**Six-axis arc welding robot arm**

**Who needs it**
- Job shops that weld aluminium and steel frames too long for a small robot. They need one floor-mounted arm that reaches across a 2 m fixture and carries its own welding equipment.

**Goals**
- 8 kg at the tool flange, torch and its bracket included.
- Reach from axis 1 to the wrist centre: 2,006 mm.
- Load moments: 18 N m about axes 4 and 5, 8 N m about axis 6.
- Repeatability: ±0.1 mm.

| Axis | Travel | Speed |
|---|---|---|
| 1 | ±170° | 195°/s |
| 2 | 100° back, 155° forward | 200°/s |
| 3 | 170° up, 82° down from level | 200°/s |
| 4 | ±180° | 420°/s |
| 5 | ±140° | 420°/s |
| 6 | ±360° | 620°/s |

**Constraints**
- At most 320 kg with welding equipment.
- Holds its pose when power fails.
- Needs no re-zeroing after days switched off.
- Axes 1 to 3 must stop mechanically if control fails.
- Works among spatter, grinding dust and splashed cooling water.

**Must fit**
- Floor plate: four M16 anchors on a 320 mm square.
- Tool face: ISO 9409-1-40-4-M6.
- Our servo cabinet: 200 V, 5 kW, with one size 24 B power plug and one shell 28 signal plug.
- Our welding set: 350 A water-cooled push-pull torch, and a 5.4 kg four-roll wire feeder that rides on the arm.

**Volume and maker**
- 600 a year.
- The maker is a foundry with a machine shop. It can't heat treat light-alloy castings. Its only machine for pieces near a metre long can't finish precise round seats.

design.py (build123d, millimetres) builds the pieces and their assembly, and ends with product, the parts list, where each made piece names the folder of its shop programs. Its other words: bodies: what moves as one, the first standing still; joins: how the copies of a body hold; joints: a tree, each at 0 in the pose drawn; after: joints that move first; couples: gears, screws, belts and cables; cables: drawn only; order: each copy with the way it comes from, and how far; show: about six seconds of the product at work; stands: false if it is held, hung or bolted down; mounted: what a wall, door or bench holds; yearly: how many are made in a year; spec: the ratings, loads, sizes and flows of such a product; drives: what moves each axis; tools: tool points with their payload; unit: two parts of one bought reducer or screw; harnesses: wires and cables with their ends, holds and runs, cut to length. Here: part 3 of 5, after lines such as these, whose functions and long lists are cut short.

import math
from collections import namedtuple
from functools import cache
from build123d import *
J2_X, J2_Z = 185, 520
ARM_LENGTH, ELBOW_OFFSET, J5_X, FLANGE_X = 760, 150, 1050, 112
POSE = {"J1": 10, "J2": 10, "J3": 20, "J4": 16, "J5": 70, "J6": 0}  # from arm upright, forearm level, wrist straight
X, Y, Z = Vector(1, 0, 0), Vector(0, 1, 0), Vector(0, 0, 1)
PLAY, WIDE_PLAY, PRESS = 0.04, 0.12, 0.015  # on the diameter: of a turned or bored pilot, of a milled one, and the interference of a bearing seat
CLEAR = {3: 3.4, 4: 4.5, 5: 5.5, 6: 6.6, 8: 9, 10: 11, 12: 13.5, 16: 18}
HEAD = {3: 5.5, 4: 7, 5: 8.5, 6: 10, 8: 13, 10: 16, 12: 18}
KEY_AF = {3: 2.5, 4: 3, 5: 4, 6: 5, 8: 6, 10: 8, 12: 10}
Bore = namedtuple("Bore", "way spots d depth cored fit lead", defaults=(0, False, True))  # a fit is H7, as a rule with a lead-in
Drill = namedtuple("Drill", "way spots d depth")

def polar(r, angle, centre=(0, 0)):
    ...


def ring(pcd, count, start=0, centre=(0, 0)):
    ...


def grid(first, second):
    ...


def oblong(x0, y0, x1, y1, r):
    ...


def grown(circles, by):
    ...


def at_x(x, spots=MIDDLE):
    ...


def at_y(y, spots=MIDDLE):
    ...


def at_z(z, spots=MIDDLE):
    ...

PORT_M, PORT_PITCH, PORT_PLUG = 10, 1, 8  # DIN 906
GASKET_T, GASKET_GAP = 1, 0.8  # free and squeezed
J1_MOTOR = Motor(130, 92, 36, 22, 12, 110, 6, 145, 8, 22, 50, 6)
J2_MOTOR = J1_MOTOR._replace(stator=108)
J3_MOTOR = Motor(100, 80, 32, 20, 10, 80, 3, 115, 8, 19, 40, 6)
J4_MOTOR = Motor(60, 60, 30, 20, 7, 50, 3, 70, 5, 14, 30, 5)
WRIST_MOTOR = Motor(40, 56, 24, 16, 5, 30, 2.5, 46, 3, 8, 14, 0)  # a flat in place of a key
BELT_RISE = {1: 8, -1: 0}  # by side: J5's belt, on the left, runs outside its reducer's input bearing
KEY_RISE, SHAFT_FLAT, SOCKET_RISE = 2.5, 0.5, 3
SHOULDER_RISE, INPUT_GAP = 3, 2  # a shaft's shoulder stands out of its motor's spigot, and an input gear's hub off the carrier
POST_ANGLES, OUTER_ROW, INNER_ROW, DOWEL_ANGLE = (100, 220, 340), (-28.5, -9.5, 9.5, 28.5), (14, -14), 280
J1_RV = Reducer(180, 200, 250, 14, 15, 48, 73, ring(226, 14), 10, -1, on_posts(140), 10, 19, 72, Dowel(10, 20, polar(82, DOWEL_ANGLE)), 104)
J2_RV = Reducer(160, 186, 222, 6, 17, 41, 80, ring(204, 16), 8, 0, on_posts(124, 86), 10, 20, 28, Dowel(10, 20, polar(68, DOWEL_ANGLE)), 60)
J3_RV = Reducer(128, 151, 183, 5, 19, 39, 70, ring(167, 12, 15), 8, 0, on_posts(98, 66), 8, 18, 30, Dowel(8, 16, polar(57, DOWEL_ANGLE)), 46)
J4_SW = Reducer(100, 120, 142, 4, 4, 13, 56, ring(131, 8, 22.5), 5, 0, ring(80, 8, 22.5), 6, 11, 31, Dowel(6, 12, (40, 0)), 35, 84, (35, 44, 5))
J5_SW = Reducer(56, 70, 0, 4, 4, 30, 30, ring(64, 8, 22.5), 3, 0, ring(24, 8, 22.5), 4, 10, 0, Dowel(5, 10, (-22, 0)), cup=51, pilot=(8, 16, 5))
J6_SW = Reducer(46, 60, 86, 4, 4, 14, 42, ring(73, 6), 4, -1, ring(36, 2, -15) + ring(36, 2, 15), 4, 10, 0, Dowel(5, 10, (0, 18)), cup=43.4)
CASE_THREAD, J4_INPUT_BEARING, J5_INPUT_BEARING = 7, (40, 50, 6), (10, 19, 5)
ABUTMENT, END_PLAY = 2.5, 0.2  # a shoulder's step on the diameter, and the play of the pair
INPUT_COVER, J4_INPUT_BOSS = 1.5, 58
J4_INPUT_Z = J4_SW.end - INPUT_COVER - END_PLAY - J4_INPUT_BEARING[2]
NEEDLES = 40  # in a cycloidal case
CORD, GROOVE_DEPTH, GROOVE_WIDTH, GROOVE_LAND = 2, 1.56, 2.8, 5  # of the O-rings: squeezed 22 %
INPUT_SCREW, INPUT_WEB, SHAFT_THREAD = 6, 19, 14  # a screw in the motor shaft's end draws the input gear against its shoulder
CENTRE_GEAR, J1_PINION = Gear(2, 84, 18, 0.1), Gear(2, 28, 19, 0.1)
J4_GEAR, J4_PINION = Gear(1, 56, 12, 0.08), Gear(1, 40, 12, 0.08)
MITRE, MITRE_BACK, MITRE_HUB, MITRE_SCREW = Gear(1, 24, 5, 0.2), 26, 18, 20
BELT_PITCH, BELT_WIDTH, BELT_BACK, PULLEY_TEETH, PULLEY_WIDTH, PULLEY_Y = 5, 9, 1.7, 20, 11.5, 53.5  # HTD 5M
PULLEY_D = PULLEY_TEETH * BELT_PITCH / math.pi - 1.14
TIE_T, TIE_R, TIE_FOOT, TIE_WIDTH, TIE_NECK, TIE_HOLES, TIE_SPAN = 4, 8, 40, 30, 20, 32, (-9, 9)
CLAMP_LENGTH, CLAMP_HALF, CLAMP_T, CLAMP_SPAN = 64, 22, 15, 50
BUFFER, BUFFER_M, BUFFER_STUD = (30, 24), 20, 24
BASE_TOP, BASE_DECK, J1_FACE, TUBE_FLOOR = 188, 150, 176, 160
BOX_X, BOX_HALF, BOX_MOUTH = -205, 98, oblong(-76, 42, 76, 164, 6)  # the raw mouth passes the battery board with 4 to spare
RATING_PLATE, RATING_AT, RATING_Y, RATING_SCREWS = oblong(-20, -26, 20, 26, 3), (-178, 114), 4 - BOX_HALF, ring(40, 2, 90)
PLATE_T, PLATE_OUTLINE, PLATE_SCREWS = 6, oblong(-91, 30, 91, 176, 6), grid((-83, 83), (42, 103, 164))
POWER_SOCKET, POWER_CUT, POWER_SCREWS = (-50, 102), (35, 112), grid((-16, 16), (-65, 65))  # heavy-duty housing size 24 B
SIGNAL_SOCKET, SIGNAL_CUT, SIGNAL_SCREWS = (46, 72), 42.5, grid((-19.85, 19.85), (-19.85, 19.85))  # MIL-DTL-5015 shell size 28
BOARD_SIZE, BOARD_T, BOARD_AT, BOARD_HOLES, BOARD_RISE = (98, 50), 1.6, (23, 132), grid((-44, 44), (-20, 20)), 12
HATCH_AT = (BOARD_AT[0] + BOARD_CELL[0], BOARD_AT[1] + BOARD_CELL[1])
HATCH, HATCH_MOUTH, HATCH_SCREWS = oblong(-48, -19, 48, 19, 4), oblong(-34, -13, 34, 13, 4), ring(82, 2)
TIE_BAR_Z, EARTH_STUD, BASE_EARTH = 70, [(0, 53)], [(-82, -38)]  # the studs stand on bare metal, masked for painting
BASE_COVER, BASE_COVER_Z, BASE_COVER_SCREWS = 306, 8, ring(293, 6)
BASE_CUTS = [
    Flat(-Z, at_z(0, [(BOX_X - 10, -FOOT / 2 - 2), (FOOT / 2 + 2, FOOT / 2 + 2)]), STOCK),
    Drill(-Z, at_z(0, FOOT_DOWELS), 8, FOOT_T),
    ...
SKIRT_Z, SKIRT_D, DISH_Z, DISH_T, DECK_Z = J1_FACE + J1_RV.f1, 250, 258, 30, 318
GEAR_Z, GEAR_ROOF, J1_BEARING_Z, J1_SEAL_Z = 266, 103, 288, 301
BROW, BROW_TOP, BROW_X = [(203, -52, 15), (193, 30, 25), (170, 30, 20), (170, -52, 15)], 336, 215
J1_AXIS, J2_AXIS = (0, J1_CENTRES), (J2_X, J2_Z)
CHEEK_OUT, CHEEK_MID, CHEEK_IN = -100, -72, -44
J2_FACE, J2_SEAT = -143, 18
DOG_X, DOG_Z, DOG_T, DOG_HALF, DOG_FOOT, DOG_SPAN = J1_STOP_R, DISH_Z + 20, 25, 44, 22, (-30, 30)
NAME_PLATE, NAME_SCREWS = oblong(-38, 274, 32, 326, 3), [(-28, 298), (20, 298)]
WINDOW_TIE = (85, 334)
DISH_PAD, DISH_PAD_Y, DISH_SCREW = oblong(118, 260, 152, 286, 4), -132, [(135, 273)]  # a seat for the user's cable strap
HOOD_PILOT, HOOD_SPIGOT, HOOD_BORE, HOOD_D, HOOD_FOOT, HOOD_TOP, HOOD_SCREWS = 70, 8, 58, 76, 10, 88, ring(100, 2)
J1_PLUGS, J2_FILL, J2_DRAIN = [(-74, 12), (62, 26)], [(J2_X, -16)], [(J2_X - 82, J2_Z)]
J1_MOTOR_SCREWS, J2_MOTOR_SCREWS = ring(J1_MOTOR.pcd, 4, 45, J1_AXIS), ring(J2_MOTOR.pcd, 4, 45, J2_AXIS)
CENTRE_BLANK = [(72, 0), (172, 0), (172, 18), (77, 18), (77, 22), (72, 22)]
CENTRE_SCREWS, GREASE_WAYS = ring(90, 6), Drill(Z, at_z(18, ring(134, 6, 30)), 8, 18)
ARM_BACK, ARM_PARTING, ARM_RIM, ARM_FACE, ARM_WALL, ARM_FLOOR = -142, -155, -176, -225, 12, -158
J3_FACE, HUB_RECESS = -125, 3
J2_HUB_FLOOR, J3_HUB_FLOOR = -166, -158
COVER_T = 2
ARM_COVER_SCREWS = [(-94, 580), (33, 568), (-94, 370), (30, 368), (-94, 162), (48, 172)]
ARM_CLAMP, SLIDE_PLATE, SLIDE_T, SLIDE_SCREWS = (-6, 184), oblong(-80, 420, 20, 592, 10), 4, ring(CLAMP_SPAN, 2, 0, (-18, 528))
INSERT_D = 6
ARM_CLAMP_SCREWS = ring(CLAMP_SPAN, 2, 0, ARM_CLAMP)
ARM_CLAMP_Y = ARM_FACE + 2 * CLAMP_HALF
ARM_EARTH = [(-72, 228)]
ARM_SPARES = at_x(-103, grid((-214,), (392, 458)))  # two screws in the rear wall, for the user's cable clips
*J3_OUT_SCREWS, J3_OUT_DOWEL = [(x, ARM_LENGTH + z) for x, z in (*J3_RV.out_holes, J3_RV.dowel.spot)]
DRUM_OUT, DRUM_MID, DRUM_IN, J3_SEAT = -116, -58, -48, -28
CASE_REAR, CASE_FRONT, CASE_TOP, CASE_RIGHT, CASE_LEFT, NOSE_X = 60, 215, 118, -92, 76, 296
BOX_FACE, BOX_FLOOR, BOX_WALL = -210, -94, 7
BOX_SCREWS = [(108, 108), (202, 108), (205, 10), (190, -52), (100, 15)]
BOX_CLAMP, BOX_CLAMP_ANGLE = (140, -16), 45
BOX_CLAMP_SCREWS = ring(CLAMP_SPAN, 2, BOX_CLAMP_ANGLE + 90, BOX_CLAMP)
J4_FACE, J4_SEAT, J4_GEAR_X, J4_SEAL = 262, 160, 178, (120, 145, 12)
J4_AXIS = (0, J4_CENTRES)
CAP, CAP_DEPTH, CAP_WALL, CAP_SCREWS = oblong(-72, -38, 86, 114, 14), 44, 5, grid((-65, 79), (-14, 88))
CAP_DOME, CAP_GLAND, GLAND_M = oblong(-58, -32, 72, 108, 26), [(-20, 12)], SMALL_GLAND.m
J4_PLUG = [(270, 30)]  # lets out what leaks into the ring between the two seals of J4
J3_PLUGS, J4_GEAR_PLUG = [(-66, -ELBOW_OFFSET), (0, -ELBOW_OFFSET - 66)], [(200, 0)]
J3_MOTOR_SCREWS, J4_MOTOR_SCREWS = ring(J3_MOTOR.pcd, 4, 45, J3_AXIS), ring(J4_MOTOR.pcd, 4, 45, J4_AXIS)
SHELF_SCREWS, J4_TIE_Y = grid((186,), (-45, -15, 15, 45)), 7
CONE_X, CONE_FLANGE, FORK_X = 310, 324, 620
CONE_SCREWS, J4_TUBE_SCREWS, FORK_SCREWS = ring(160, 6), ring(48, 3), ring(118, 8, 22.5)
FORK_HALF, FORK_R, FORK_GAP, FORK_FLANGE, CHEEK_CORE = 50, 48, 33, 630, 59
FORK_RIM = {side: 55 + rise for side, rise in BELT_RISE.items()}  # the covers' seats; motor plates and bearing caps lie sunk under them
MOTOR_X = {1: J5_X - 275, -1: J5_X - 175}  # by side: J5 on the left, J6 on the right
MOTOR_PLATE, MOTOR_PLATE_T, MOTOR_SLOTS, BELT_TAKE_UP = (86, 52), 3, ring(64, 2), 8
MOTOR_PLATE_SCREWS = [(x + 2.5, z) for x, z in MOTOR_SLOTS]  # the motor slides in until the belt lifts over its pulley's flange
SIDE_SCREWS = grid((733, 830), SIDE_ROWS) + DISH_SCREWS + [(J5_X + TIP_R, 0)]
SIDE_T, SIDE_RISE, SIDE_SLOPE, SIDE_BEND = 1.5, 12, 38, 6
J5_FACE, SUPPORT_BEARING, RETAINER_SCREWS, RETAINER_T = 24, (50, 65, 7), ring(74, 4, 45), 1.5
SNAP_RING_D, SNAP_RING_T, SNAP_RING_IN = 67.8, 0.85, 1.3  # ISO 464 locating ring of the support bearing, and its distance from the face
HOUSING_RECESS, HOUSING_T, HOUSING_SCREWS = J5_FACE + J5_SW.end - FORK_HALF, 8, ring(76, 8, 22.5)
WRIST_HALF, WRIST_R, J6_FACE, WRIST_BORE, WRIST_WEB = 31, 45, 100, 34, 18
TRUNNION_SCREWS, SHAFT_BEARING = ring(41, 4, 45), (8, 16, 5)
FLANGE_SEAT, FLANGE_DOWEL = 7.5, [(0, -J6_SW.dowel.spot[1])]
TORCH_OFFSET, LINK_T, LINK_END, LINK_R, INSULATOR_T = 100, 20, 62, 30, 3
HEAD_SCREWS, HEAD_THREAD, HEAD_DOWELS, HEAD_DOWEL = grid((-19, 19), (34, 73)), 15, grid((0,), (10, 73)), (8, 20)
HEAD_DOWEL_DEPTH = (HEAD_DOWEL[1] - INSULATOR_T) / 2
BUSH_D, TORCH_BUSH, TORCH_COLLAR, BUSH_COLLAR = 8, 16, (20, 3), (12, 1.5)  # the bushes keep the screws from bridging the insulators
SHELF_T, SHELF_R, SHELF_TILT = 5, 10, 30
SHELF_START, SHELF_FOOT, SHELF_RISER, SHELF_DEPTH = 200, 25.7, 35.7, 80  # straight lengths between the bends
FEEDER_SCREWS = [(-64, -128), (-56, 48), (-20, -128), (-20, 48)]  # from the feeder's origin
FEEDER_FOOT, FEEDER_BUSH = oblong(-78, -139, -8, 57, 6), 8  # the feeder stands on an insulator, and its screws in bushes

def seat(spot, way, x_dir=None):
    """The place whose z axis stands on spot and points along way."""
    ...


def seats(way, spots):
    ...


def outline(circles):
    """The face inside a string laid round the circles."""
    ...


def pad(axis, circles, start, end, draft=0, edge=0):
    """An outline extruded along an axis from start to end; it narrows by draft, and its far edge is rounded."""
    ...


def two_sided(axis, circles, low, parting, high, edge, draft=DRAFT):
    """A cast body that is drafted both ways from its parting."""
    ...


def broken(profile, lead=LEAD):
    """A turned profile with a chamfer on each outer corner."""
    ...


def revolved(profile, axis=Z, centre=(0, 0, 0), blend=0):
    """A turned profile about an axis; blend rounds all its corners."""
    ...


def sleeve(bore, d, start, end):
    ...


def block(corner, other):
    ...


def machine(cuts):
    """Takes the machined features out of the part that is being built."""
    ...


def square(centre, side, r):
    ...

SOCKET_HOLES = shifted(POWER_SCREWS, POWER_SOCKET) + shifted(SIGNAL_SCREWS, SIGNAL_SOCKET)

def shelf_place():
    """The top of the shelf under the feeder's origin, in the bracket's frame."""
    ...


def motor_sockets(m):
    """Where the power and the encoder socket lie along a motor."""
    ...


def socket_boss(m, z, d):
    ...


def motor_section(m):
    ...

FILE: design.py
def make_motor_brake(m):
    with BuildPart() as brake:
        add(pad(Z, motor_section(m), m.stator, m.stator + m.brake))
        add(sleeve(0, 0.7 * m.square, m.stator, m.stator + 4), mode=Mode.SUBTRACT)
        add(sleeve(0, m.shaft + 1, m.stator, m.stator + m.brake), mode=Mode.SUBTRACT)
    return brake.part


def make_motor_encoder(m):
    start = m.stator + m.brake
    with BuildPart() as encoder:
        add(pad(Z, grown(motor_section(m), -0.5), start, start + m.encoder, edge=1))
        add(socket_boss(m, motor_sockets(m)[1], 12))
        add(sleeve(0, 0.6 * m.square, start, start + m.encoder - 4), mode=Mode.SUBTRACT)
    return encoder.part


def shaft_key(d, width, start, end):
    return pad(X, [(0, start + width / 2, width / 2 - 0.01), (0, end - width / 2, width / 2 - 0.01)], d / 2 - 2, d / 2 + KEY_RISE)


def shaft_flat(d, start, end):
    return block((d / 2 - SHAFT_FLAT, -d, start), (d, d, end))


def make_motor_rotor(m, tapped=False):
    core, disc, tail, d = 0.52 * m.square - 1, 0.7 * m.square - 1, m.stator + m.brake, m.shaft - 0.01
    shoulder = -m.pilot_h - SHOULDER_RISE if m.key else PULLEY_WIDTH - 1 - m.reach
    with BuildPart() as rotor:
        add(sleeve(0, d, -m.reach, tail + 6))
        add(sleeve(0, m.shaft + 3, shoulder, m.flange + 1))
        add(sleeve(0, core, m.flange + 0.1, m.stator - 6.1))
        add(sleeve(0, disc, m.stator + 0.3, m.stator + 3.7))  # brake disc
        add(sleeve(0, core, tail + 5, tail + 6))  # code disc
        if m.key:
            add(shaft_key(d, m.key, 1 - m.reach, shoulder - 1))
        else:
            add(shaft_flat(m.shaft, -m.reach, shoulder - 2), mode=Mode.SUBTRACT)
        if tapped:
            machine([Drill(-Z, at_z(-m.reach), INPUT_SCREW, SHAFT_THREAD + 2)])
    return rotor.part


# ================================================================ bought: reducers, output face at z = 0
def race(r):
    """Bore, outside and width of a reducer's main bearing."""
    return r.out, (r.out + 3 * r.body) / 4, 12 if r.out > 90 else 7


def seal_width(r):
    return 5 if r.out > 90 else 3


def bearing_z(r):
    return r.start + seal_width(r)


def disc_span(r):
    return bearing_z(r) + race(r)[2], r.end - race(r)[2]


def pilot_bearing_z(r):
    return bearing_z(r) + race(r)[2] - r.pilot[2]


def crank_spots(r):
    return [polar((r.out + r.bore) / 4, angle + 60) for angle in POST_ANGLES]


def carrier_posts(r, room=0):
    count = len(r.out_holes) // len(POST_ANGLES)
    return [[(*spot, r.out_m * 0.8 + room) for spot in r.out_holes[k:k + count]] for k in range(0, len(r.out_holes), count)]


def make_reducer_case(r, cycloidal=False, nose=0):
    _, outer, width = race(r)
    low, pilot = bearing_z(r) + width, r.body - (WIDE_PLAY if cycloidal else PLAY)
    with BuildPart() as case:
        add(revolved(broken([(outer, r.start), (pilot, r.start), (pilot, r.end), (outer, r.end)], 0.3)))
        if r.flange:
            add(revolved(broken([(outer + 1, r.f0), (r.flange, r.f0), (r.flange, r.f1), (outer + 1, r.f1)], 0.3)))
        if cycloidal:
            with BuildSketch(Plane.XY.offset(low)):
                Circle(outer / 2 + 0.2)
                Circle(r.out / 2 + 4, mode=Mode.SUBTRACT)
                with PolarLocations(r.out / 2 + 4, NEEDLES):
                    Circle(2.5)
            extrude(amount=disc_span(r)[1] - low)
            add(sleeve(r.body - 2 * GROOVE_DEPTH, r.body, r.f1 + GROOVE_LAND, r.f1 + GROOVE_LAND + GROOVE_WIDTH), mode=Mode.SUBTRACT)
        else:  # circular spline and input cover
            mouth = J4_INPUT_BEARING[1] - ABUTMENT if r is J4_SW else 8.1 if nose else r.cup + 2
            add(revolved([(r.cup, low + 0.5), (r.out + 2, low + 0.5), (r.out + 2, low), (outer + 1, low), (outer + 1, r.end), (mouth, r.end), (mouth, r.end - INPUT_COVER), (r.cup, r.end - INPUT_COVER)]))
            if r is J4_SW:
                add(sleeve(J4_INPUT_BEARING[1], J4_INPUT_BOSS, J4_INPUT_Z, r.end))
            if nose:
                add(sleeve(8.1, 28, r.end, nose))
        if r.flange:
            machine([Drill(-Z, at_z(r.f0, r.case_holes), CLEAR[r.case_m], r.f1 - r.f0)])
        else:
            machine([Drill(Z, at_z(r.end, r.case_holes), r.case_m, CASE_THREAD)])
        if r.sunk:
            machine([Bore(r.sunk * Z, at_z(r.f1 if r.sunk > 0 else r.f0, r.case_holes), HEAD[r.case_m] + 0.5, r.case_m + 0.5)])
    return case.part


def case_screw_z(r):
    """Where the heads of a reducer's case screws bear."""
    return {0: r.f0, -1: r.f0 + r.case_m + 0.5, 1: r.f1 - r.case_m - 0.5}[r.sunk]


def output_face(r):
    """Takes the screw holes, the dowel's hole and the face seal's groove out of the part that is being built."""
    fit, room = (PLAY / 2, 1) if r in (J4_SW, J6_SW) else (-PRESS, 0)  # these two slide onto the pin of their hub
    machine([Drill(-Z, at_z(0, r.out_holes), r.out_m, r.out_depth + 2), Drill(-Z, at_z(0, [r.dowel.spot]), r.dowel.d + fit, r.dowel.length / 2 + room)])
    if r.face_seal:
        add(sleeve(r.face_seal + CORD - GROOVE_WIDTH, r.face_seal + CORD + GROOVE_WIDTH, 0, GROOVE_DEPTH), mode=Mode.SUBTRACT)


def make_carrier(r):
    low, high = disc_span(r)
    with BuildPart() as carrier:
        add(revolved(broken([(r.bore, 0), (r.out - WIDE_PLAY, 0), (r.out - WIDE_PLAY, low), (r.bore, low)])))
        add(sleeve(r.bore, r.out - 0.01, r.start, low))
        add(sleeve(r.bore, r.out - 0.01, high, r.end))
        for post in carrier_posts(r):
            add(pad(Z, post, low, high))
        for spot in crank_spots(r):
            add(pad(Z, [(*spot, 12)], 8, r.end), mode=Mode.SUBTRACT)
        if r is J1_RV:
            add(sleeve(0, 90, r.end - 10, r.end), mode=Mode.SUBTRACT)
        output_face(r)
    return carrier.part


def make_cycloid_disc(r):
    """Drawn centred, with its lobes just clear of the needles"""
    low, high = disc_span(r)
    tip, step = r.out / 2 + 1.3, 360 / (NEEDLES - 1)
    with BuildPart() as disc:
        with BuildSketch():
            with BuildLine():
                for k in range(2 * NEEDLES - 2):
                    ThreePointArc(polar(tip - 1.3, k * step / 2), polar(tip - 2.6 * (k % 2), (k + 0.5) * step / 2), polar(tip - 1.3, (k + 1) * step / 2))
            make_face()
            Circle(r.bore / 2 + 2, mode=Mode.SUBTRACT)
            add([outline(post) for post in carrier_posts(r, 1.5)], mode=Mode.SUBTRACT)
            with Locations(*crank_spots(r)):
                Circle(16, mode=Mode.SUBTRACT)
        extrude(amount=(high - low) / 2 - 1)
    return disc.part


def make_crankshaft(r):
    low, high = disc_span(r)
    return revolved([(0, 8), (24, 8), (24, low), (32, low), (32, high), (24, high), (24, r.end), (0, r.end)])


def make_input_gear(r, m, motor_z):
    """The long input pinion of a cycloidal reducer, bored and keyed for the motor whose flange lies at motor_z."""
    top, floor = motor_z - m.pilot_h - SHOULDER_RISE, motor_z - m.reach - 1
    hub = 2 * round(0.87 * m.shaft) + 2
    with BuildPart() as gear:
        add(revolved(broken([(0, 10), (r.bore - 0.1, 10), (r.bore - 0.1, r.end + INPUT_GAP), (hub, r.end + INPUT_GAP), (hub, top), (m.shaft, top), (m.shaft, floor), (0, floor)])))
        add(block((0, -m.key / 2, floor), (m.shaft / 2 + KEY_RISE + 0.3, m.key / 2, top)), mode=Mode.SUBTRACT)
        add(sleeve(0, HEAD[INPUT_SCREW] + 1, 10, floor - INPUT_WEB), mode=Mode.SUBTRACT)
        add(sleeve(0, CLEAR[INPUT_SCREW], floor - INPUT_WEB, floor), mode=Mode.SUBTRACT)
    return gear.part


def make_input_sleeve():
    seat_z, top = GEAR_Z - J1_FACE, J1_BEARING_Z + 10 - J1_FACE
    pilot, journal = CENTRE_BLANK[0][0] - PLAY / 2, 70 + 2 * PRESS / 3
    with BuildPart() as part:
        add(revolved(broken([(63, 50), (70, 50), (70, J1_RV.end), (76, J1_RV.end), (76, seat_z - 10), (104, seat_z - 10), (104, seat_z), (pilot, seat_z), (pilot, seat_z + 20), (journal, seat_z + 20), (journal, top), (63, top)])))
        machine([Drill(Z, at_z(seat_z, CENTRE_SCREWS), 5, 10)])
    return part.part


def make_flexspline(r):
    """The output flange of a strain-wave unit with its thin cup."""
    low, cup = bearing_z(r) + race(r)[2], r.cup - 0.2
    with BuildPart() as part:
        add(revolved(broken([(r.bore, 0), (r.out - 0.01, 0), (r.out - 0.01, low), (r.bore, low)], 0.3)))
        add(sleeve(cup - 1.6, cup, low, r.end - 2))
        if r.pilot:
            add(sleeve(0, r.pilot[1], pilot_bearing_z(r), low), mode=Mode.SUBTRACT)
            add(sleeve(0, r.pilot[1] - ABUTMENT, pilot_bearing_z(r) - 0.5, low), mode=Mode.SUBTRACT)
        output_face(r)
    return part.part

def make_wave_generator(r, end, shoulder, flat_from=0):
    low, d = bearing_z(r) + race(r)[2], r.bore + 7 if r.bore else 8
    with BuildPart() as part:
        add(sleeve(r.bore, r.cup - 2, max(low + 0.5, r.end - 14), r.end - 1.6))
        add(revolved(broken([(r.bore, r.end - 3), (d - 0.01, r.end - 3), (d - 0.01, end), (r.bore, end)], 0.3)))
        if r.pilot:  # a journal on each side of the cam takes the gear's push or the belt's pull
            add(sleeve(r.bore, r.pilot[0], pilot_bearing_z(r), low))
            add(sleeve(r.bore, r.pilot[0] + ABUTMENT, low, r.end))
        if r is J4_SW:
            add(sleeve(J4_INPUT_BEARING[0], J4_INPUT_BOSS + 2, J4_INPUT_Z, r.end), mode=Mode.SUBTRACT)
            add(sleeve(J4_INPUT_BEARING[0] + ABUTMENT, J4_INPUT_BOSS + 2, J4_INPUT_Z - 1, r.end), mode=Mode.SUBTRACT)
            add(sleeve(r.bore, J4_INPUT_BEARING[0], J4_INPUT_Z, shoulder))
        elif r is J5_SW:
            add(sleeve(0, J5_INPUT_BEARING[0] + ABUTMENT, r.end - 3, r.end))
            add(sleeve(0, J5_INPUT_BEARING[0] + PRESS / 3, r.end, shoulder))
        else:
            add(sleeve(r.bore, d + 3, shoulder - 0.9, shoulder))
        if r.bore:
            add(shaft_key(d, J4_MOTOR.key, shoulder + 1, end - 1))
        else:
            add(shaft_flat(d, flat_from, end), mode=Mode.SUBTRACT)
    return part.part


def make_unit_bearing(bore, outer, width):
    return sleeve(bore + 0.05, outer, 0, width)


def make_main_bearing(r):
    return make_unit_bearing(*race(r))


# ================================================================ bought: small parts
def make_lip_seal(bore, d, width):
    """DIN 3760 A; the lip is drawn a little into its shaft."""
    wall = min(width, (d - bore) / 2) / 3
    return revolved([(bore + wall, 0), (d, 0), (d, width), (d - 2 * wall, width), (d - 2 * wall, wall), (bore + 2.5 * wall, wall), (bore + 2 * wall, 0.9 * width), (bore - 0.3, 0.8 * width)])


def make_o_ring(bore):
    return Solid.make_torus((bore + CORD) / 2, CORD / 2)


def make_bearing_ring(size, outer):
    bore, d, width = size
    split = bore + 0.32 * (d - bore)
    return revolved(broken([(split + 0.1, 0), (d, 0), (d, width), (split + 0.1, width)] if outer else [(bore, 0), (split, 0), (split, width), (bore, width)], 0.3))


def make_support_outer_ring():
    """With its snap ring, which lies between the cheek and the retainer."""
    top = SUPPORT_BEARING[2] - SNAP_RING_IN
    with BuildPart() as outer:
        add(make_bearing_ring(SUPPORT_BEARING, True))
        add(revolved([(SUPPORT_BEARING[1] - 1, top - SNAP_RING_T), (SNAP_RING_D, top - SNAP_RING_T), (SNAP_RING_D, top), (SUPPORT_BEARING[1] - 1, top)]))
    return outer.part


def make_screw(m, length):
    """ISO 4762."""
    with BuildPart() as screw:
        add(revolved([(0, -length), (0.8 * m, -length), (m, 0.1 * m - length), (m, 0), (HEAD[m], 0), (HEAD[m], 0.9 * m), (HEAD[m] - 0.2 * m, m), (0, m)]))
        with BuildSketch(Plane.XY.offset(m)):
            RegularPolygon(KEY_AF[m] / 2, 6, major_radius=False)
        extrude(amount=-0.55 * m, mode=Mode.SUBTRACT)
    return screw.part


def make_button_screw(m, length):
    """ISO 7380."""
    return revolved([(0, -length), (m, -length), (m, 0), (1.9 * m, 0), (1.7 * m, 0.22 * m), (0.76 * m, 0.55 * m), (0, 0.55 * m)])


def make_pin(d, start, end):
    return revolved(broken([(0, start), (d, start), (d, end), (0, end)]))


def make_diamond_pin(d, length):
    """Round where it is pressed in; the half that stands out bears on two lands only, and is free along x."""
    with BuildPart() as diamond:
        with BuildSketch(Plane.XY.offset(length / 2)):
            Polygon((0.4 * d, 0), (0, 0.6 * d), (-0.4 * d, 0), (0, -0.6 * d), align=None)
            Circle((d - PLAY / 2) / 2, mode=Mode.INTERSECT)
        extrude(amount=length / 2)
        add(sleeve(0, 2 * d, 0, length / 2))
        add(make_pin(d, 0, length), mode=Mode.INTERSECT)
    return diamond.part


def make_grease_plug():
    """DIN 906; it lies just under the mouth of its port."""
    with BuildPart() as plug:
        add(make_pin(PORT_M, -PORT_PLUG - 0.5, -0.5))
        with BuildSketch():
            RegularPolygon(2.5, 6, major_radius=False)
        extrude(amount=-4.5, mode=Mode.SUBTRACT)
    return plug.part


def make_buffer():
    d, high = BUFFER
    return revolved([(0, -BUFFER_STUD), (BUFFER_M, -BUFFER_STUD), (BUFFER_M, 0), (d, 0), (d, high - 2), (d - 4, high), (0, high)])


def make_insert():
    return sleeve(5, INSERT_D, -SLIDE_T, 0)


def make_board_spacer():
    with BuildPart() as spacer:
        with BuildSketch():
            RegularPolygon(2.75, 6, major_radius=False)
        extrude(amount=BOARD_RISE)
        add(sleeve(0, 3, -PLATE_T, 0))
        add(sleeve(0, 3, BOARD_RISE - 7, BOARD_RISE), mode=Mode.SUBTRACT)
    return spacer.part


def make_earth_stud():
    """A collar on the plate, and a nut over the place of the lug."""
    with BuildPart() as stud:
        with BuildSketch(Plane.XY, Plane.XY.offset(5)):
            RegularPolygon(4, 6, major_radius=False)
        extrude(amount=4)
        add(sleeve(0, 5, -PLATE_T, 12))
    return stud.part


def make_nut(m):
    """ISO 4032."""
    with BuildPart() as nut:
        with BuildSketch():
            RegularPolygon(HEAD[m] / 2, 6, major_radius=False)
            Circle(m / 2, mode=Mode.SUBTRACT)
        extrude(amount=round(0.86 * m, 1))
    return nut.part


def make_pulley():
    with BuildPart() as pulley:
        with BuildSketch():
            Circle(PULLEY_D / 2)
            with PolarLocations(PULLEY_D / 2 - 0.5, PULLEY_TEETH):
                Circle(1.6, mode=Mode.SUBTRACT)
        extrude(amount=PULLEY_WIDTH)
        for z in (0, PULLEY_WIDTH - 1):
            add(sleeve(0, PULLEY_D + 4, z, z + 1))
        add(sleeve(0, 8, 0, PULLEY_WIDTH), mode=Mode.SUBTRACT)
        machine([Drill(X, at_x(PULLEY_D / 2, [(0, PULLEY_WIDTH / 2)]), 4, PULLEY_D / 2)])
    return pulley.part


def make_belt(side):
    wheels = [(J5_X, 0, PULLEY_D / 2), (MOTOR_X[side], 0, PULLEY_D / 2)]
    with BuildPart() as belt:
        add(pad(Z, grown(wheels, BELT_BACK), 0, BELT_WIDTH))
        add(pad(Z, wheels, 0, BELT_WIDTH), mode=Mode.SUBTRACT)
    return belt.part


def make_mitre_gear():
    """The apex of its cones is the origin."""
    heel = MITRE.module * MITRE.teeth / 2
    toe, slant = 1 - MITRE.width / (heel * math.sqrt(2)), math.sqrt(0.5)
    thick = (math.pi * MITRE.module / 2 - MITRE.backlash) / 2
    flank = [(-1.5, thick + 0.3), (0, thick), (1, thick - 0.44)]
    tooth = [Vector(heel + h * slant, side * t, heel - h * slant) for side in (-1, 1) for h, t in flank[::-side]]
    root_r, root_z = heel - 1.3 * slant, heel + 1.3 * slant
    with BuildPart() as gear:
        add(revolved([(8, toe * root_z), (2 * toe * root_r, toe * root_z), (2 * root_r, root_z), (MITRE_HUB, root_z + 3), (MITRE_HUB, MITRE_BACK - 1), (10.5, MITRE_BACK - 1), (10.5, MITRE_BACK), (8, MITRE_BACK)]))
        with PolarLocations(0, MITRE.teeth):
            add(Solid.make_loft([Wire.make_polygon([p * f for p in tooth]) for f in (toe + 0.01, 0.995)], ruled=True))
        machine([Drill(X, at_x(MITRE_HUB / 2, [(0, MITRE_SCREW)]), 4, MITRE_HUB / 2)])
    return gear.part


def make_power_socket():
    with BuildPart() as socket:
        add(pad(Z, oblong(-21.5, -70, 21.5, 70, 4), 0, 3))
        add(pad(Z, oblong(-21.5, -60, 21.5, 60, 4), 3, 29))
        add(pad(Z, oblong(-18, -56, 18, 56, 2), 12, 29), mode=Mode.SUBTRACT)
        add(block((-17, -45, -12), (17, 45, 26)))  # the frame of contact modules
        machine([Drill(Z, at_z(3, POWER_SCREWS), CLEAR[4], 3)])
    return socket.part


def make_signal_socket():
    with BuildPart() as socket:
        add(pad(Z, square((0, 0), 50.8, 5), 0, 3))
        add(revolved([(0, -12), (41.3, -12), (41.3, 0), (44.5, 0), (44.5, 24), (38, 24), (38, 8), (0, 8)]))
        add(block((17, -1.5, 8), (20, 1.5, 24)))
        machine([Drill(Z, at_z(3, SIGNAL_SCREWS), CLEAR[4], 3)])
    return socket.part


def make_sensor_socket():
    return revolved([(0, -9), (12, -9), (12, 0), (17, 0), (17, 5), (12, 5), (12, 14), (0, 14)])


def make_insulating_bush(length, collar):
    d, high = collar
    return revolved([(6.2, -length), (BUSH_D, -length), (BUSH_D, 0), (d, 0), (d, high), (6.2, high)])


def make_blanking_plug():
    with BuildPart() as plug:
        add(revolved([(0, -7), (GLAND_M, -7), (GLAND_M, 0), (30, 0), (30, 3), (28, 4), (0, 4)]))
        add(block((-9, -1, 2), (9, 1, 4)), mode=Mode.SUBTRACT)
    return plug.part


def make_gland(g):
    with BuildPart() as gland:
        with BuildSketch(Plane.XY, Plane.XY.offset(g.high - 15)):
            RegularPolygon(g.flats / 2, 6, major_radius=False)
        extrude(amount=8)
        add(revolved([(0, -g.stud), (g.m, -g.stud), (g.m, g.high - 4), (g.m - 5, g.high), (0, g.high)]))
        add(revolved([(0, -g.stud), (g.throat, -g.stud), (g.throat, g.high - 18), (g.bore, g.high - 14), (g.bore, g.high - 4), (g.bore + 2, g.high), (0, g.high)]), mode=Mode.SUBTRACT)
    return gland.part


# ================================================================ bought: welding equipment
FEEDER_IN, FEEDER_Z, FEEDER_PANEL, FEEDER_SOCKET = -100, 26, 100, (-82, 12, 68)
BOOT, BOOT_LENGTH = Pos(128, 0, FEEDER_Z) * Rot(0, 16, 0), 36  # of the torch cable, on the central connector
BOOM, BOOM_D, BOOM_LENGTH = Pos(FEEDER_PANEL, -42, 2) * Rot(0, 0, 2) * Rot(0, 14, 0), 14, 700  # it bears the torch's pack
BOOM_HOOK, HOOK_LENGTH = Pos(BOOM_LENGTH, 0, 0) * Rot(0, 0, -32) * Rot(0, 24, 0), 60
FEEDER_PLATE, FEEDER_PLATE_Y = [(-68, 10, 6), (8, -4, -8), (42, -30, 10), (92, -30, 8), (92, 62, 8), (50, 70, 14), (-66, 80, 8)], 16
ROLL_D, ROLLS_X, FEEDER_MOTOR = 30, (20, 64), (42, -2)
ROLL_AXLES = grid(ROLLS_X, (FEEDER_Z + ROLL_D / 2,))
FEEDER_TERMINAL, GAS_INLET = (-96, -30, 66), (-76, -104, 16)
# The water passes the feeder in a twin bulkhead coupling, whose inlets lean up and inward, clear of the lower arm
WATER_X, WATER_Y, WATER_Z, WATER_PITCH, WATER_IN, WATER_OUT = -14, -172, 16, 20, 26, 20
WATER_SPOTS, WATER_WAY = ring(WATER_PITCH, 2, 0, (WATER_Y, WATER_Z)), Vector(0, *polar(1, 50))
WATER_ELBOWS = at_x(WATER_X - 8, WATER_SPOTS)
NECK_END, NECK_BEND, NECK_R, NOZZLE = 250, 20, 90, 84
HEAD_TOP, HEAD_HALF, SERVO_TOP, SERVO_AXIS = -10, TORCH_OFFSET - LINK_END - INSULATOR_T, -4, (44, 0)
SERVO_SIDE, TENSIONER = 36, (14, 31)
GAS_PORT, GAS_WAY, GAS_BARREL = Vector(25, -33, -14.5), Vector(polar(1, -42)), (14, 40)
SPOUT, SPOUT_LENGTH = Pos(0, -6, -6) * Rot(0, 0, -74), 32  # where water and leads leave the head's inlet
SERVO_SOCKETS, SERVO_GLAND = {"motor": (-30, -20), "encoder": (-6, -20)}, (106, SERVO_AXIS[0] - 10, -34)  # the two ends of the servo's leads
WATER_NIPPLES, GAS_NIPPLE = [(14, 20), (2, 24)], (-32, -14)
NIPPLE_X, SHOCK_SOCKET = 220, (138, -30, 0)


def hexagon(axis, spot, flats, length):
    with BuildPart() as nut:
        with BuildSketch(Plane(seat(Vector(spot), axis))):
            RegularPolygon(flats / 2, 6, major_radius=False)
        extrude(amount=length)
    return nut.part


def fluted(axis, spot, d, length, count):
    """A grip for the fingers."""
    with BuildPart() as grip:
        with BuildSketch(Plane(seat(Vector(spot), axis))):
            Circle(d / 2)
            with PolarLocations(0.55 * d, count):
                Circle(0.1 * d, mode=Mode.SUBTRACT)
        extrude(amount=length)
    return grip.part


def pipe(d, radius, *corners):
    with BuildPart() as tube:
        with BuildLine() as path:
            FilletPolyline(*corners, radius=radius)
        with BuildSketch(Plane(corners[0], z_dir=Vector(corners[1]) - Vector(corners[0]))):
            Circle(d / 2)
        sweep(path=path.line)
    return tube.part


def make_wire_feeder():
    """An open frame of foot, drive plate, wire blocks, socket panel and terminal box, with the fittings that come on it."""
    back = FEEDER_PLATE_Y + 10
    with BuildPart() as feeder:
        add(pad(Y, FEEDER_PLATE, FEEDER_PLATE_Y, back))
        add(pad(Y, oblong(-38, 44, -8, 74, 8), FEEDER_PLATE_Y, back), mode=Mode.SUBTRACT)
        add(pad(Y, oblong(-64, 14, -28, 36, 8), FEEDER_PLATE_Y, back), mode=Mode.SUBTRACT)
        add(pad(Z, FEEDER_FOOT, 0, 6))
        for start, stop in ((-22, -6), (38, 46)):  # inlet block and middle guide
            add(pad(Y, oblong(start, FEEDER_Z - 10, stop, FEEDER_Z + 10, 2), FEEDER_PLATE_Y, -10))
        add(pad(X, [(0, FEEDER_Z, 25), (-42, 2, 14), (-32, -24, 14), (16, -30, 8)], FEEDER_PANEL - 8, FEEDER_PANEL))
        for spot in SERVO_SOCKETS.values():
            add(pad(X, [(*spot, 8)], FEEDER_PANEL - 22, FEEDER_PANEL + SOCKET_RISE))
        # the torch's central connector with its nut
        add(revolved([(0, 80), (8, 80), (14, 88), (14, FEEDER_PANEL - 4), (36, FEEDER_PANEL - 4), (36, 136), (0, 136)], X, (0, 0, FEEDER_Z)))
        add(BOOT * revolved([(0, 0), (34, 0), (28, BOOT_LENGTH), (0, BOOT_LENGTH)], X))
        add(fluted(X, (FEEDER_PANEL + 4, 0, FEEDER_Z), 48, 20, 10))
        add(pad(X, square(FEEDER_SOCKET[1:], 42, 5), -44, -76, edge=3))
        add(pad(X, [(*FEEDER_SOCKET[1:], 14)], -70, FEEDER_SOCKET[0]))
        add(pad(X, oblong(WATER_Y - 22, 0, -136, 30, 5), WATER_X, WATER_X + 6))  # outrigger of the water coupling
        for fitting in (feeder_motor, hose_boom, current_bar, wire_inlet, gas_valve):
            add(fitting())
        machine([Drill(Z, at_z(6, FEEDER_SCREWS), BUSH_D + 0.1, 6), Drill(X, at_x(WATER_X + 6, WATER_SPOTS), 10, 6), Drill(Y, at_y(back, ROLL_AXLES), 8, 10)])
    return feeder.part


def feeder_motor():
    """With its gear case, behind the drive plate."""
    back = FEEDER_PLATE_Y + 10
    return revolved([(0, back), (60, back), (60, back + 30), (52, back + 32), (52, back + 104), (40, back + 106), (40, back + 122), (0, back + 122)], Y, (FEEDER_MOTOR[0], 0, FEEDER_MOTOR[1]), blend=0.8)


def hose_boom():
    """A springy rod of glass fibre in a foot on the feeder's panel."""
    with BuildPart() as boom:
        add(Pos(BOOM.position) * revolved([(0, 0), (26, 0), (24, 14), (0, 14)], X))
        add(BOOM * pipe(BOOM_D, 80, X * 4, BOOM_HOOK.position, (BOOM_HOOK * Pos(HOOK_LENGTH, 0, 0)).position))
    return boom.part


def make_feed_rolls():
    d = ROLL_D - 0.4
    roll = [(0, -6), (d, -6), (d, -0.8), (d - 1.6, 0), (d, 0.8), (d, 6), (16, 6), (16, 9), (ROLL_D + 2, 9), (ROLL_D + 2, 14), (12, 14), (12, FEEDER_PLATE_Y), (0, FEEDER_PLATE_Y)]
    with BuildPart() as rolls:
        add(pad(Y, [(*FEEDER_MOTOR, 11.5)], 9, FEEDER_PLATE_Y))  # the motor's pinion
        for spot in at_y(0, grid(ROLLS_X, (FEEDER_Z - ROLL_D / 2, FEEDER_Z + ROLL_D / 2))):
            add(revolved(roll, Y, spot))
            add(fluted(-Y, spot - Y * 6, 16, 6, 8))
        for spot in at_y(FEEDER_PLATE_Y, ROLL_AXLES):
            add(revolved([(0, 0), (8, 0), (8, 18), (0, 18)], Y, spot))
            add(hexagon(Y, spot + Y * 10, 13, 6))
        add(pressure_arms())
    return rolls.part


def pressure_arms():
    """Two arms on one pivot bear on the upper rolls; a sprung knob draws each down."""
    middle, top = sum(ROLLS_X) / 2, FEEDER_Z + ROLL_D + 7
    with BuildPart() as arms:
        add(pad(Y, [(middle, top, 5)], -20, FEEDER_PLATE_Y))
        for x, side in zip(ROLLS_X, (-1, 1)):
            tip = x + side * 21
            add(pad(Y, [(middle, top, 7), (tip, top, 5)], -18, 8))
            add(pad(Y, [(x, top - 4, 8), (x, FEEDER_Z + ROLL_D / 2, 6)], -17, -12))
            add(revolved([(0, FEEDER_Z + 8), (5, FEEDER_Z + 8), (5, top + 4), (13, top + 4), (13, top + 24), (0, top + 24)], centre=(tip, -4, 0)))
            add(fluted(Z, (tip, -4, top + 24), 22, 16, 8))
    return arms.part


def current_bar():
    """From the welding lead's terminal, on a gusset, to the central connector."""
    x, y, z = FEEDER_TERMINAL
    with BuildPart() as bar:
        add(pad(X, [(y - 44, 9, 3), (y + 10, 9, 3), (y, z, 13)], -40, -32))
        add(pad(X, [(y - 18, 20, 4), (y - 2, 20, 4), (y - 3, 40, 4)], -40, -32), mode=Mode.SUBTRACT)
        add(pad(X, [(y, z, 8)], -26, x, edge=1))
        add(hexagon(X, (-52, y, z), 22, 12))
        add(pipe(10, 14, (-26, y, z), (-10, y, z), (20, y, FEEDER_Z), (60, y, FEEDER_Z), (80, -18, FEEDER_Z), (FEEDER_PANEL - 8, -18, FEEDER_Z)))
    return bar.part


def wire_inlet():
    with BuildPart() as inlet:
        add(revolved([(0, FEEDER_IN), (20, FEEDER_IN), (20, -78), (14, -76), (14, -22), (0, -22)], X, (0, 0, FEEDER_Z)))
        add(hexagon(X, (-32, 0, FEEDER_Z), 17, 10))
    return inlet.part


def gas_valve():
    """Body, coil and nipple, and the pipe to the central connector."""
    x, y, z = GAS_INLET
    with BuildPart() as valve:
        add(pad(Z, square((-26, y), 24, 3), 6, 26))
        add(revolved([(0, 26), (26, 26), (26, 48), (22, 50), (6, 50), (6, 60), (0, 60)], centre=(-26, y, 0)))
        add(hexagon(Z, (-26, y, 50), 12, 5))
        add(pad(X, [(y, z, 5)], -30, x, edge=1))
        for start in (-46, -14):
            add(hexagon(X, (start, y, z), 14, 8))
        add(pipe(6, 14, (-10, y, z), (10, y, z), (70, -22, 4), (FEEDER_PANEL - 8, -22, 4)))
    return valve.part


def make_water_coupling():
    nut = WATER_X + 6
    with BuildPart() as coupling:
        add(pad(X, [(*spot, 8) for spot in WATER_SPOTS], WATER_X, WATER_X - 16, edge=2))
        for elbow, spot in zip(WATER_ELBOWS, WATER_SPOTS):
            add(seat(elbow, WATER_WAY) * make_pin(11, 0, WATER_IN))
            add(revolved([(0, WATER_X), (10, WATER_X), (10, 0), (15, 0), (15, 14), (11, 16), (11, WATER_OUT), (0, WATER_OUT)], X, (0, *spot)))
            add(hexagon(X, (nut, *spot), 14, 6))
        add(pad(X, [(*spot, 7) for spot in WATER_SPOTS], WATER_OUT - 3, WATER_OUT))  # yoke of the twin plug
    return coupling.part


def under_head(spots):
    """Spots of the bracket's leg, on the head's mounting pad."""
    return at_z(-HEAD_HALF, [(x, y) for y, x in spots])


def make_torch_head():
    """The pull feeder; x runs along the wire from the level of the tool flange."""
    with BuildPart() as head:
        # drive housing: it slopes up to the inlet, and is round in front of the rolls
        add(two_sided(Y, [(2, -20, 6), (40, -20, 6), (36, 12, 12), (12, 12, 12), (4, 2, 8)], -22, 0, 22, 5, 0))
        add(two_sided(X, [(-8, 14, 16)], 14, 30, 44, 3, 0))
        add(pad(Y, [(8, -6, 5), (38, -6, 5), (36, 6, 6), (13, 10, 7)], -21, -27, 10, 2))  # lid of the rolls
        add(pad(Y, [(28, 0, 10)], 20, SERVO_AXIS[0] - SERVO_SIDE / 2))  # angle drive of the servo
        # inlet, waist and the flange of the shock sensor
        add(revolved([(0, HEAD_TOP), (34, HEAD_TOP), (38, HEAD_TOP + 2), (38, 2), (30, 8), (30, 46), (38, 48), (34, 58), (40, 70), (40, 116), (50, 122), (50, 132), (0, 132)], X))
        add(SPOUT * revolved([(0, 0), (22, 0), (22, SPOUT_LENGTH), (0, SPOUT_LENGTH)], X, blend=1))
        # current block, with bevelled corners and shoulders
        for x, half in ((66, 17), (74, 22), (112, 22), (120, 18)):
            with BuildSketch(Plane.YZ.offset(x)) as section:
                Rectangle(2 * half, 2 * half + 6)
                chamfer(section.vertices(), 5)
        loft(ruled=True)
        add(pad(Z, [(10, 0, 10), *[(x, y, 9) for x, y in ((34, -19), (75, -19), (75, 19), (34, 19))]], -HEAD_HALF, -18, edge=3))  # mounting pad
        with Locations(*seats(-Y, at_y(-27, [(14, 11), (25, -4), (36, -4), (35, 6)])), *seats(Z, at_z(25, grid((80, 106), (-10, 10))))):
            add(make_screw(3, 4))
        machine([Drill(-Z, under_head(HEAD_SCREWS), 6, HEAD_THREAD + 1), Drill(-Z, under_head(HEAD_DOWELS), HEAD_DOWEL[0] + PLAY / 2, HEAD_DOWEL_DEPTH + 1)])
    return head.part


def make_torch_tensioner():
    """The sprung barrel that sets the rolls' pressure, and the button that inches the wire."""
    with BuildPart() as tensioner:
        add(revolved([(0, 0), (6, 0), (6, 8), (14, 8), (14, 42), (9, 44), (9, 56), (0, 56)], X, (0, *TENSIONER)))
        add(fluted(X, (-6, *TENSIONER), 17, 10, 8))
        add(pad(Z, [(14, TENSIONER[0], 4), (5, -10, 6)], 24, 28))
        add(pad(Z, [(5, -10, 8)], 28, 35, edge=3))
    return tensioner.part


def make_gas_coupling():
    """The gas leaves the head by an elbow and a barrel."""
    d, length = GAS_BARREL
    with BuildPart() as coupling:
        add(pipe(6, 6, GAS_PORT + Y * 11, GAS_PORT, GAS_PORT + GAS_WAY * 8))
        add(revolved(broken([(0, 5), (d, 5), (d, length - 12), (9, length - 8), (9, length), (0, length)]), GAS_WAY, GAS_PORT))
    return coupling.part


def make_torch_servo():
    x, y, z = SERVO_GLAND
    with BuildPart() as servo:
        add(two_sided(X, square(SERVO_AXIS, SERVO_SIDE, 7), 16, 60, 130, 2, 0))
        add(pad(Z, oblong(x - 14, y, x + 14, y + 20, 3), 0, z - 8, edge=2))  # terminal box
    return servo.part


def make_servo_cap():
    """It holds the encoder, whose short lead goes down to a plug on the servo."""
    y, side = SERVO_AXIS[0], SERVO_SIDE / 2
    with BuildPart() as cap:
        add(pad(X, square(SERVO_AXIS, SERVO_SIDE, 12), 16, SERVO_TOP, edge=6))
        add(pipe(4, 5, (4, y - 4, side - 2), (4, y - 4, side + 8), (28, y + 12, side + 5), (46, y, side + 5), (72, y, side + 5)))
        add(pad(Z, oblong(70, y - 12, 98, y + 8, 3), side, side + 10, edge=2))
    return cap.part


def make_shock_sensor():
    x, y, z = SHOCK_SOCKET
    with BuildPart() as sensor:
        add(revolved([(0, 132), (54, 132), (54, 142), (46, 146), (46, 152), (38, 158), (0, 158)], X))
        add(pad(Y, [(x, z, 4.5)], 0, y))
    return sensor.part


def nozzle_place():
    return Pos(NECK_END, 0, -NECK_R) * Rot(0, NECK_BEND, 0) * Pos(0, 0, NECK_R)


def make_torch_neck():
    with BuildPart() as neck:
        add(revolved([(0, 158), (34, 158), (34, 176), (30, 178), (30, 236), (18, 244), (18, NECK_END), (0, NECK_END)], X))
        with BuildSketch(Plane.YZ.offset(NECK_END)):
            Circle(9)
        revolve(axis=Axis((NECK_END, 0, -NECK_R), Y), revolution_arc=NECK_BEND)
        for spots in (WATER_NIPPLES, [GAS_NIPPLE]):
            add(pad(X, [(0, 0, 17), *[(*spot, 7) for spot in spots]], 226, 236))
        for spot in (*WATER_NIPPLES, GAS_NIPPLE):
            add(pad(X, [(*spot, 5)], NIPPLE_X, 226))
    return neck.part


def make_gas_nozzle():
    return revolved([(0, 0), (23, 0), (23, NOZZLE - 24), (17, NOZZLE), (14, NOZZLE), (18, NOZZLE - 26), (7, NOZZLE - 26), (5, NOZZLE), (1.2, NOZZLE), (1.2, NOZZLE + 14), (0, NOZZLE + 14)], X)


# ================================================================ places
BASE = Rot(0, 0, -POSE["J1"])
TURRET = Location()
ARM = Pos(J2_X, 0, J2_Z) * Rot(0, POSE["J2"], 0)
ELBOW = ARM * Pos(0, 0, ARM_LENGTH) * Rot(0, POSE["J3"], 0) * Pos(0, 0, ELBOW_OFFSET)
FOREARM = ELBOW * Rot(POSE["J4"], 0, 0)
WRIST = FOREARM * Pos(J5_X, 0, 0) * Rot(0, POSE["J5"], 0)

J1_UNIT = Pos(0, 0, J1_FACE)
J1_CARRIER = BASE * J1_UNIT
J2_UNIT = seat(Vector(J2_X, J2_FACE, J2_Z), Y)
MIRRORED_POSTS = Rot(0, 0, -2 * POST_ANGLES[0])
J2_CARRIER = ARM * seat(Y * J2_FACE, Y) * MIRRORED_POSTS
J3_UNIT = ELBOW * seat(Vector(0, J3_FACE, -ELBOW_OFFSET), Y)
J3_CARRIER = ARM * seat(Vector(0, J3_FACE, ARM_LENGTH), Y) * MIRRORED_POSTS
J4_UNIT = ELBOW * seat(X * J4_FACE, -X)
J4_OUTPUT = FOREARM * seat(X * J4_FACE, -X)
J5_UNIT = FOREARM * seat(Vector(J5_X, J5_FACE, 0), Y)
J5_OUTPUT = WRIST * seat(Y * J5_FACE, Y)
J6_UNIT = WRIST * seat(X * J6_FACE, -X)

MOTORS = {
    "J1": seat(Vector(*J1_AXIS, DECK_Z), Z, -X),
    "J2": seat(Vector(J2_X, J2_SEAT, J2_Z), Y, -X),
    "J3": ELBOW * seat(Vector(0, J3_SEAT, -ELBOW_OFFSET), Y, -X),
    "J4": ELBOW * seat(Vector(J4_SEAT, *J4_AXIS), -X, -Y),
    "J5": FOREARM * seat(Vector(MOTOR_X[1], FORK_HALF, 0), -Y, -X),
    "J6": FOREARM * seat(Vector(MOTOR_X[-1], -FORK_HALF, 0), Y, -X),
}
J1_ROTOR = MOTORS["J1"] * Rot(0, 0, 180 / J1_PINION.teeth)
J4_ROTOR = MOTORS["J4"] * Rot(0, 0, 180 / J4_PINION.teeth)
J1_PINION_AT, J4_PINION_AT = J1_ROTOR * Pos(0, 0, -J1_MOTOR.reach), J4_ROTOR * Pos(0, 0, -J4_MOTOR.reach)
J4_GEAR_AT = ELBOW * seat(X * J4_GEAR_X, X)
HUB = FOREARM * seat(X * J4_FACE, X)
J4_TUBE_AT = FOREARM * seat(X * (J4_FACE + 16), -X)
SIDES = {side: FOREARM * seat(Y * side * FORK_HALF, side * Y) for side in (1, -1)}
COVER_SEATS = {side: SIDES[side] * Pos(0, 0, rim - FORK_HALF) for side, rim in FORK_RIM.items()}
BELT_PLANES = {side: SIDES[side] * Pos(0, 0, PULLEY_Y + BELT_RISE[side] - FORK_HALF) for side in SIDES}
PULLEYS = [BELT_PLANES[side] * Pos(x, 0, 0) * Rot(0, 0, 90) for side in SIDES for x in (MOTOR_X[side], J5_X)]
HOUSING_AT = SIDES[1] * Pos(J5_X, 0, 0)
J5_SHOULDER = PULLEY_Y + BELT_RISE[1] - J5_FACE
TRUNNION_AT = WRIST * seat(Y * -WRIST_HALF, -Y)
J6_SHAFT_AT = WRIST * seat(Vector(), -Y) * Rot(0, 0, 180 / MITRE.teeth)
PULLEYS[3] = J6_SHAFT_AT * Pos(0, 0, PULLEY_Y)
MITRES = [J6_SHAFT_AT, WRIST * seat(Vector(), X)]
FLANGE = WRIST * seat(X * J6_FACE, X)
LINK_AT = WRIST * seat(X * FLANGE_X, X)
TORCH = WRIST * Pos(FLANGE_X, 0, TORCH_OFFSET)
HEAD_PINS = [LINK_AT * seat(spot, Y, Z) for spot in at_y(LINK_END - HEAD_DOWEL_DEPTH, HEAD_DOWELS)]
PLATE = BASE * seat(X * (BOX_X - GASKET_GAP - PLATE_T), X)
HATCH_SEAT = PLATE * seat(Vector(HATCH_AT), -Z)
RATING_SEAT = BASE * seat(at_y(RATING_Y, [RATING_AT])[0], -Y)
EARTHS = [PLATE * Pos(*EARTH_STUD[0], PLATE_T), BASE * seat(at_z(BASE_DECK, BASE_EARTH)[0], -Z), ARM * seat(at_y(ARM_CLAMP_Y, ARM_EARTH)[0], -Y)]
HOOD_AT = Pos(0, 0, DECK_Z)
HOOD_GLAND_AT = HOOD_AT * Pos(0, 0, HOOD_TOP)
SLIDE_AT = ARM * seat(Y * (ARM_FACE + SLIDE_T), -Y)
SQUEEZED = Pos(0, 0, (GASKET_GAP - GASKET_T) / 2)  # a gasket on its seat
BOARD = PLATE * Pos(*BOARD_AT, PLATE_T + BOARD_RISE)
CAP_SEAT, BOX_SEAT = ELBOW * seat(X * CASE_REAR, -X, -Y), ELBOW * seat(Y * BOX_FACE, -Y)
CAP_AT = CAP_SEAT * Pos(0, 0, GASKET_GAP)
GLAND = CAP_AT * Pos(*CAP_GLAND[0], CAP_DEPTH)
SHELF_AT = ELBOW * Pos(SHELF_START, 0, CASE_TOP)
SHELF_TOP = SHELF_AT * shelf_place()
FEEDER = SHELF_TOP * Pos(0, 0, INSULATOR_T)
TIE_BAR = PLATE * seat(Vector(0, TIE_BAR_Z, PLATE_T), Z, -Y)
TIES = [
    seat(Vector(WINDOW_TIE[0], CHEEK_OUT + 1, WINDOW_TIE[1]), -Y, Z),
    ELBOW * seat(Vector(J4_SEAT, J4_TIE_Y, 0), -X, -Y),
    FOREARM * seat(Vector(FORK_X - 5, J4_TIE_Y, 0), -X, -Y),
]
CLAMPS = [ARM * Pos(ARM_CLAMP[0], ARM_FACE + CLAMP_HALF, ARM_CLAMP[1]), ELBOW * Pos(BOX_CLAMP[0], BOX_FACE + CLAMP_HALF, BOX_CLAMP[1]) * Rot(0, 90 - BOX_CLAMP_ANGLE, 0)]


def on_key(place, blank, screw):
    return place * seat(Vector(blank[0][0] / 2 + KEY_RISE + screw.length, 0, screw.z), X)


def on_flat(place, z, length):
    return place * seat(Vector(4 - SHAFT_FLAT + length, 0, z), X)


# Cap screws by the job they do: body, thread, length, frame, the way the heads look, the heads' seats.
# All are class 12.9 and go in with thread locker, the grease plugs with thread sealant. In threads of cast aluminium only the long ones of the J3 case get their full torque, the others that of class 8.8.
# Anaerobic liquid gasket goes on the flanges of the J1 and J4 motors, the cable hood's spigot, the J5 housing, and the wrist body's seats for the J5 output, the trunnion and the J6 case.
FIXINGS = {
    "J1 tube": ("base", 4, 10, BASE, Z, at_z(TUBE_FLOOR + 4, J1_TUBE_SCREWS)),
    "J1 carrier": ("base", 10, 40, BASE, -Z, at_z(BASE_DECK, J1_RV.out_holes)),
    "base cover": ("base", 5, 10, BASE, -Z, at_z(BASE_COVER_Z - COVER_T, BASE_COVER_SCREWS)),
    "connector plate": ("base", 5, 16, PLATE, -Z, at_z(0, PLATE_SCREWS)),
    "sockets": ("base", 4, 8, PLATE, -Z, at_z(-3, SOCKET_HOLES)),
    "board": ("base", 3, 6, BOARD, Z, at_z(BOARD_T, BOARD_HOLES)),
    "hatch": ("base", 4, 8, HATCH_SEAT, Z, at_z(GASKET_GAP + COVER_T, HATCH_SCREWS)),
    "tie bar": ("base", 5, 10, TIE_BAR, Z, at_z(TIE_T, grid((-TIE_HOLES,), TIE_SPAN))),
    "rating plate": ("base", 3, 8, RATING_SEAT, Z, at_z(COVER_T, RATING_SCREWS)),
    "centre gear": ("J1 gear", 5, 20, TURRET, Z, at_z(GEAR_Z + 12, CENTRE_SCREWS)),
    "J1 case": ("turret", 10, 40, J1_UNIT, -Z, at_z(case_screw_z(J1_RV), J1_RV.case_holes)),
    "stop dog": ("turret", 12, 40, TURRET, -Z, at_z(DOG_Z - DOG_FOOT, grid((DOG_X,), DOG_SPAN))),
    "J1 motor": ("turret", 8, 25, TURRET, Z, at_z(DECK_Z + J1_MOTOR.flange, J1_MOTOR_SCREWS)),
    "J1 plugs": ("turret", 8, 10, TURRET, Z, at_z(DECK_Z - 3, J1_PLUGS)),
    "hood": ("turret", 6, 20, HOOD_AT, Z, at_z(HOOD_FOOT, HOOD_SCREWS)),
    "dish": ("turret", 8, 10, TURRET, -Y, at_y(DISH_PAD_Y, DISH_SCREW)),
    "J2 fill plug": ("turret", 8, 10, TURRET, Z, at_z(J2_Z + 66, J2_FILL)),
    "J2 drain plug": ("turret", 8, 10, TURRET, Y, at_y(-40, J2_DRAIN)),

    "name plate": ("turret", 4, 8, TURRET, X, at_x(BROW_X + COVER_T, NAME_SCREWS)),
    "J2 case": ("turret", 8, 40, J2_UNIT, -Z, at_z(case_screw_z(J2_RV), J2_RV.case_holes)),
    "J2 motor": ("turret", 8, 25, TURRET, Y, at_y(J2_SEAT + J2_MOTOR.flange, J2_MOTOR_SCREWS)),
    **{f"{j} input": (f"{j} rotor", INPUT_SCREW, 30, MOTORS[j], -Z, at_z(-m.reach - 1 - INPUT_WEB)) for j, m in (("J2", J2_MOTOR), ("J3", J3_MOTOR))},
    "J2 carrier": ("arm", 10, 40, ARM, -Y, at_y(J2_HUB_FLOOR, J2_RV.out_holes)),
    "J3 carrier": ("arm", 8, 45, ARM, -Y, at_y(J3_HUB_FLOOR, J3_OUT_SCREWS)),
    "arm cover": ("arm", 5, 12, ARM, -Y, at_y(ARM_FACE - COVER_T, ARM_COVER_SCREWS)),
    "arm clamp": ("arm", 5, 55, ARM, -Y, at_y(ARM_FACE - COVER_T, ARM_CLAMP_SCREWS)),
    "slide plate": ("arm", 5, 6, ARM, -Y, at_y(ARM_FACE - COVER_T, SLIDE_SCREWS)),
    "arm spares": ("arm", 5, 10, ARM, -X, ARM_SPARES),
    "J3 case": ("elbow", 8, 45, J3_UNIT, -Z, at_z(case_screw_z(J3_RV), J3_RV.case_holes)),
    "J3 motor": ("elbow", 8, 25, ELBOW, Y, at_y(J3_SEAT + J3_MOTOR.flange, J3_MOTOR_SCREWS)),
    "J3 plugs": ("elbow", 8, 10, ELBOW, Y, at_y(-40, J3_PLUGS)),
    "J4 plug": ("elbow", 6, 10, ELBOW, -Y, at_y(-81, J4_PLUG)),
    "J4 gear plug": ("elbow", 6, 10, ELBOW, Y, at_y(90, J4_GEAR_PLUG)),
    "J4 case": ("elbow", 5, 20, J4_UNIT, -Z, at_z(case_screw_z(J4_SW), J4_SW.case_holes)),
    "J4 motor": ("elbow", 5, 16, ELBOW, -X, at_x(J4_SEAT - J4_MOTOR.flange, J4_MOTOR_SCREWS)),
    "box cover": ("elbow", 5, 12, ELBOW, -Y, at_y(BOX_FACE - GASKET_GAP - COVER_T, BOX_SCREWS)),
    "box clamp": ("elbow", 5, 55, ELBOW, -Y, at_y(BOX_FACE - GASKET_GAP - COVER_T, BOX_CLAMP_SCREWS)),
    "cap": ("elbow", 4, 16, CAP_AT, Z, at_z(6, CAP_SCREWS)),
    "feeder bracket": ("elbow", 8, 20, ELBOW, Z, at_z(CASE_TOP + SHELF_T, SHELF_SCREWS)),
    "feeder": ("elbow", 6, 25, FEEDER, Z, at_z(6 + BUSH_COLLAR[1], FEEDER_SCREWS)),
    "hub": ("forearm", 6, 20, HUB, Z, at_z(12, J4_SW.out_holes)),
    "J4 tube": ("forearm", 4, 12, HUB, Z, at_z(16, J4_TUBE_SCREWS)),
    "cone": ("forearm", 8, 25, FOREARM, X, at_x(CONE_FLANGE, CONE_SCREWS)),
    "fork": ("forearm", 5, 25, FOREARM, X, at_x(FORK_FLANGE, FORK_SCREWS)),
    "J5 case": ("forearm", 3, 10, HOUSING_AT, Z, at_z(HOUSING_T, J5_SW.case_holes)),
    "J5 housing": ("forearm", 3, 16, HOUSING_AT, Z, at_z(HOUSING_T, HOUSING_SCREWS)),
    **{f"{j} motor": ("forearm", WRIST_MOTOR.bolt, 8, MOTORS[j], Z, at_z(WRIST_MOTOR.flange, ring(WRIST_MOTOR.pcd, 4, 45))) for j in ("J5", "J6")},
    **{f"{j} plate": ("forearm", 4, 10, SIDES[side] * Pos(MOTOR_X[side], 0, 0), Z, at_z(MOTOR_PLATE_T, MOTOR_PLATE_SCREWS)) for j, side in (("J5", 1), ("J6", -1))},
    **{f"{j} cover": ("forearm", 4, 10, COVER_SEATS[side], Z, at_z(GASKET_GAP + SIDE_T, SIDE_SCREWS)) for j, side in (("J5", 1), ("J6", -1))},
    **{f"tie {k + 1}": (body, 5, 12, TIES[k], Z, at_z(TIE_T, grid((-TIE_HOLES,), TIE_SPAN))) for k, body in enumerate(("turret", "elbow", "forearm"))},
    "J5 output": ("wrist", 4, 16, WRIST, -Y, at_y(WRIST_WEB, J5_SW.out_holes)),
    "trunnion": ("wrist", 3, 25, TRUNNION_AT, Z, at_z(15.5, TRUNNION_SCREWS)),
    "J6 case": ("wrist", 4, 16, J6_UNIT, -Z, at_z(case_screw_z(J6_SW), J6_SW.case_holes)),
    "tool flange": ("flange", 4, 16, FLANGE, Z, at_z(FLANGE_SEAT, J6_SW.out_holes)),
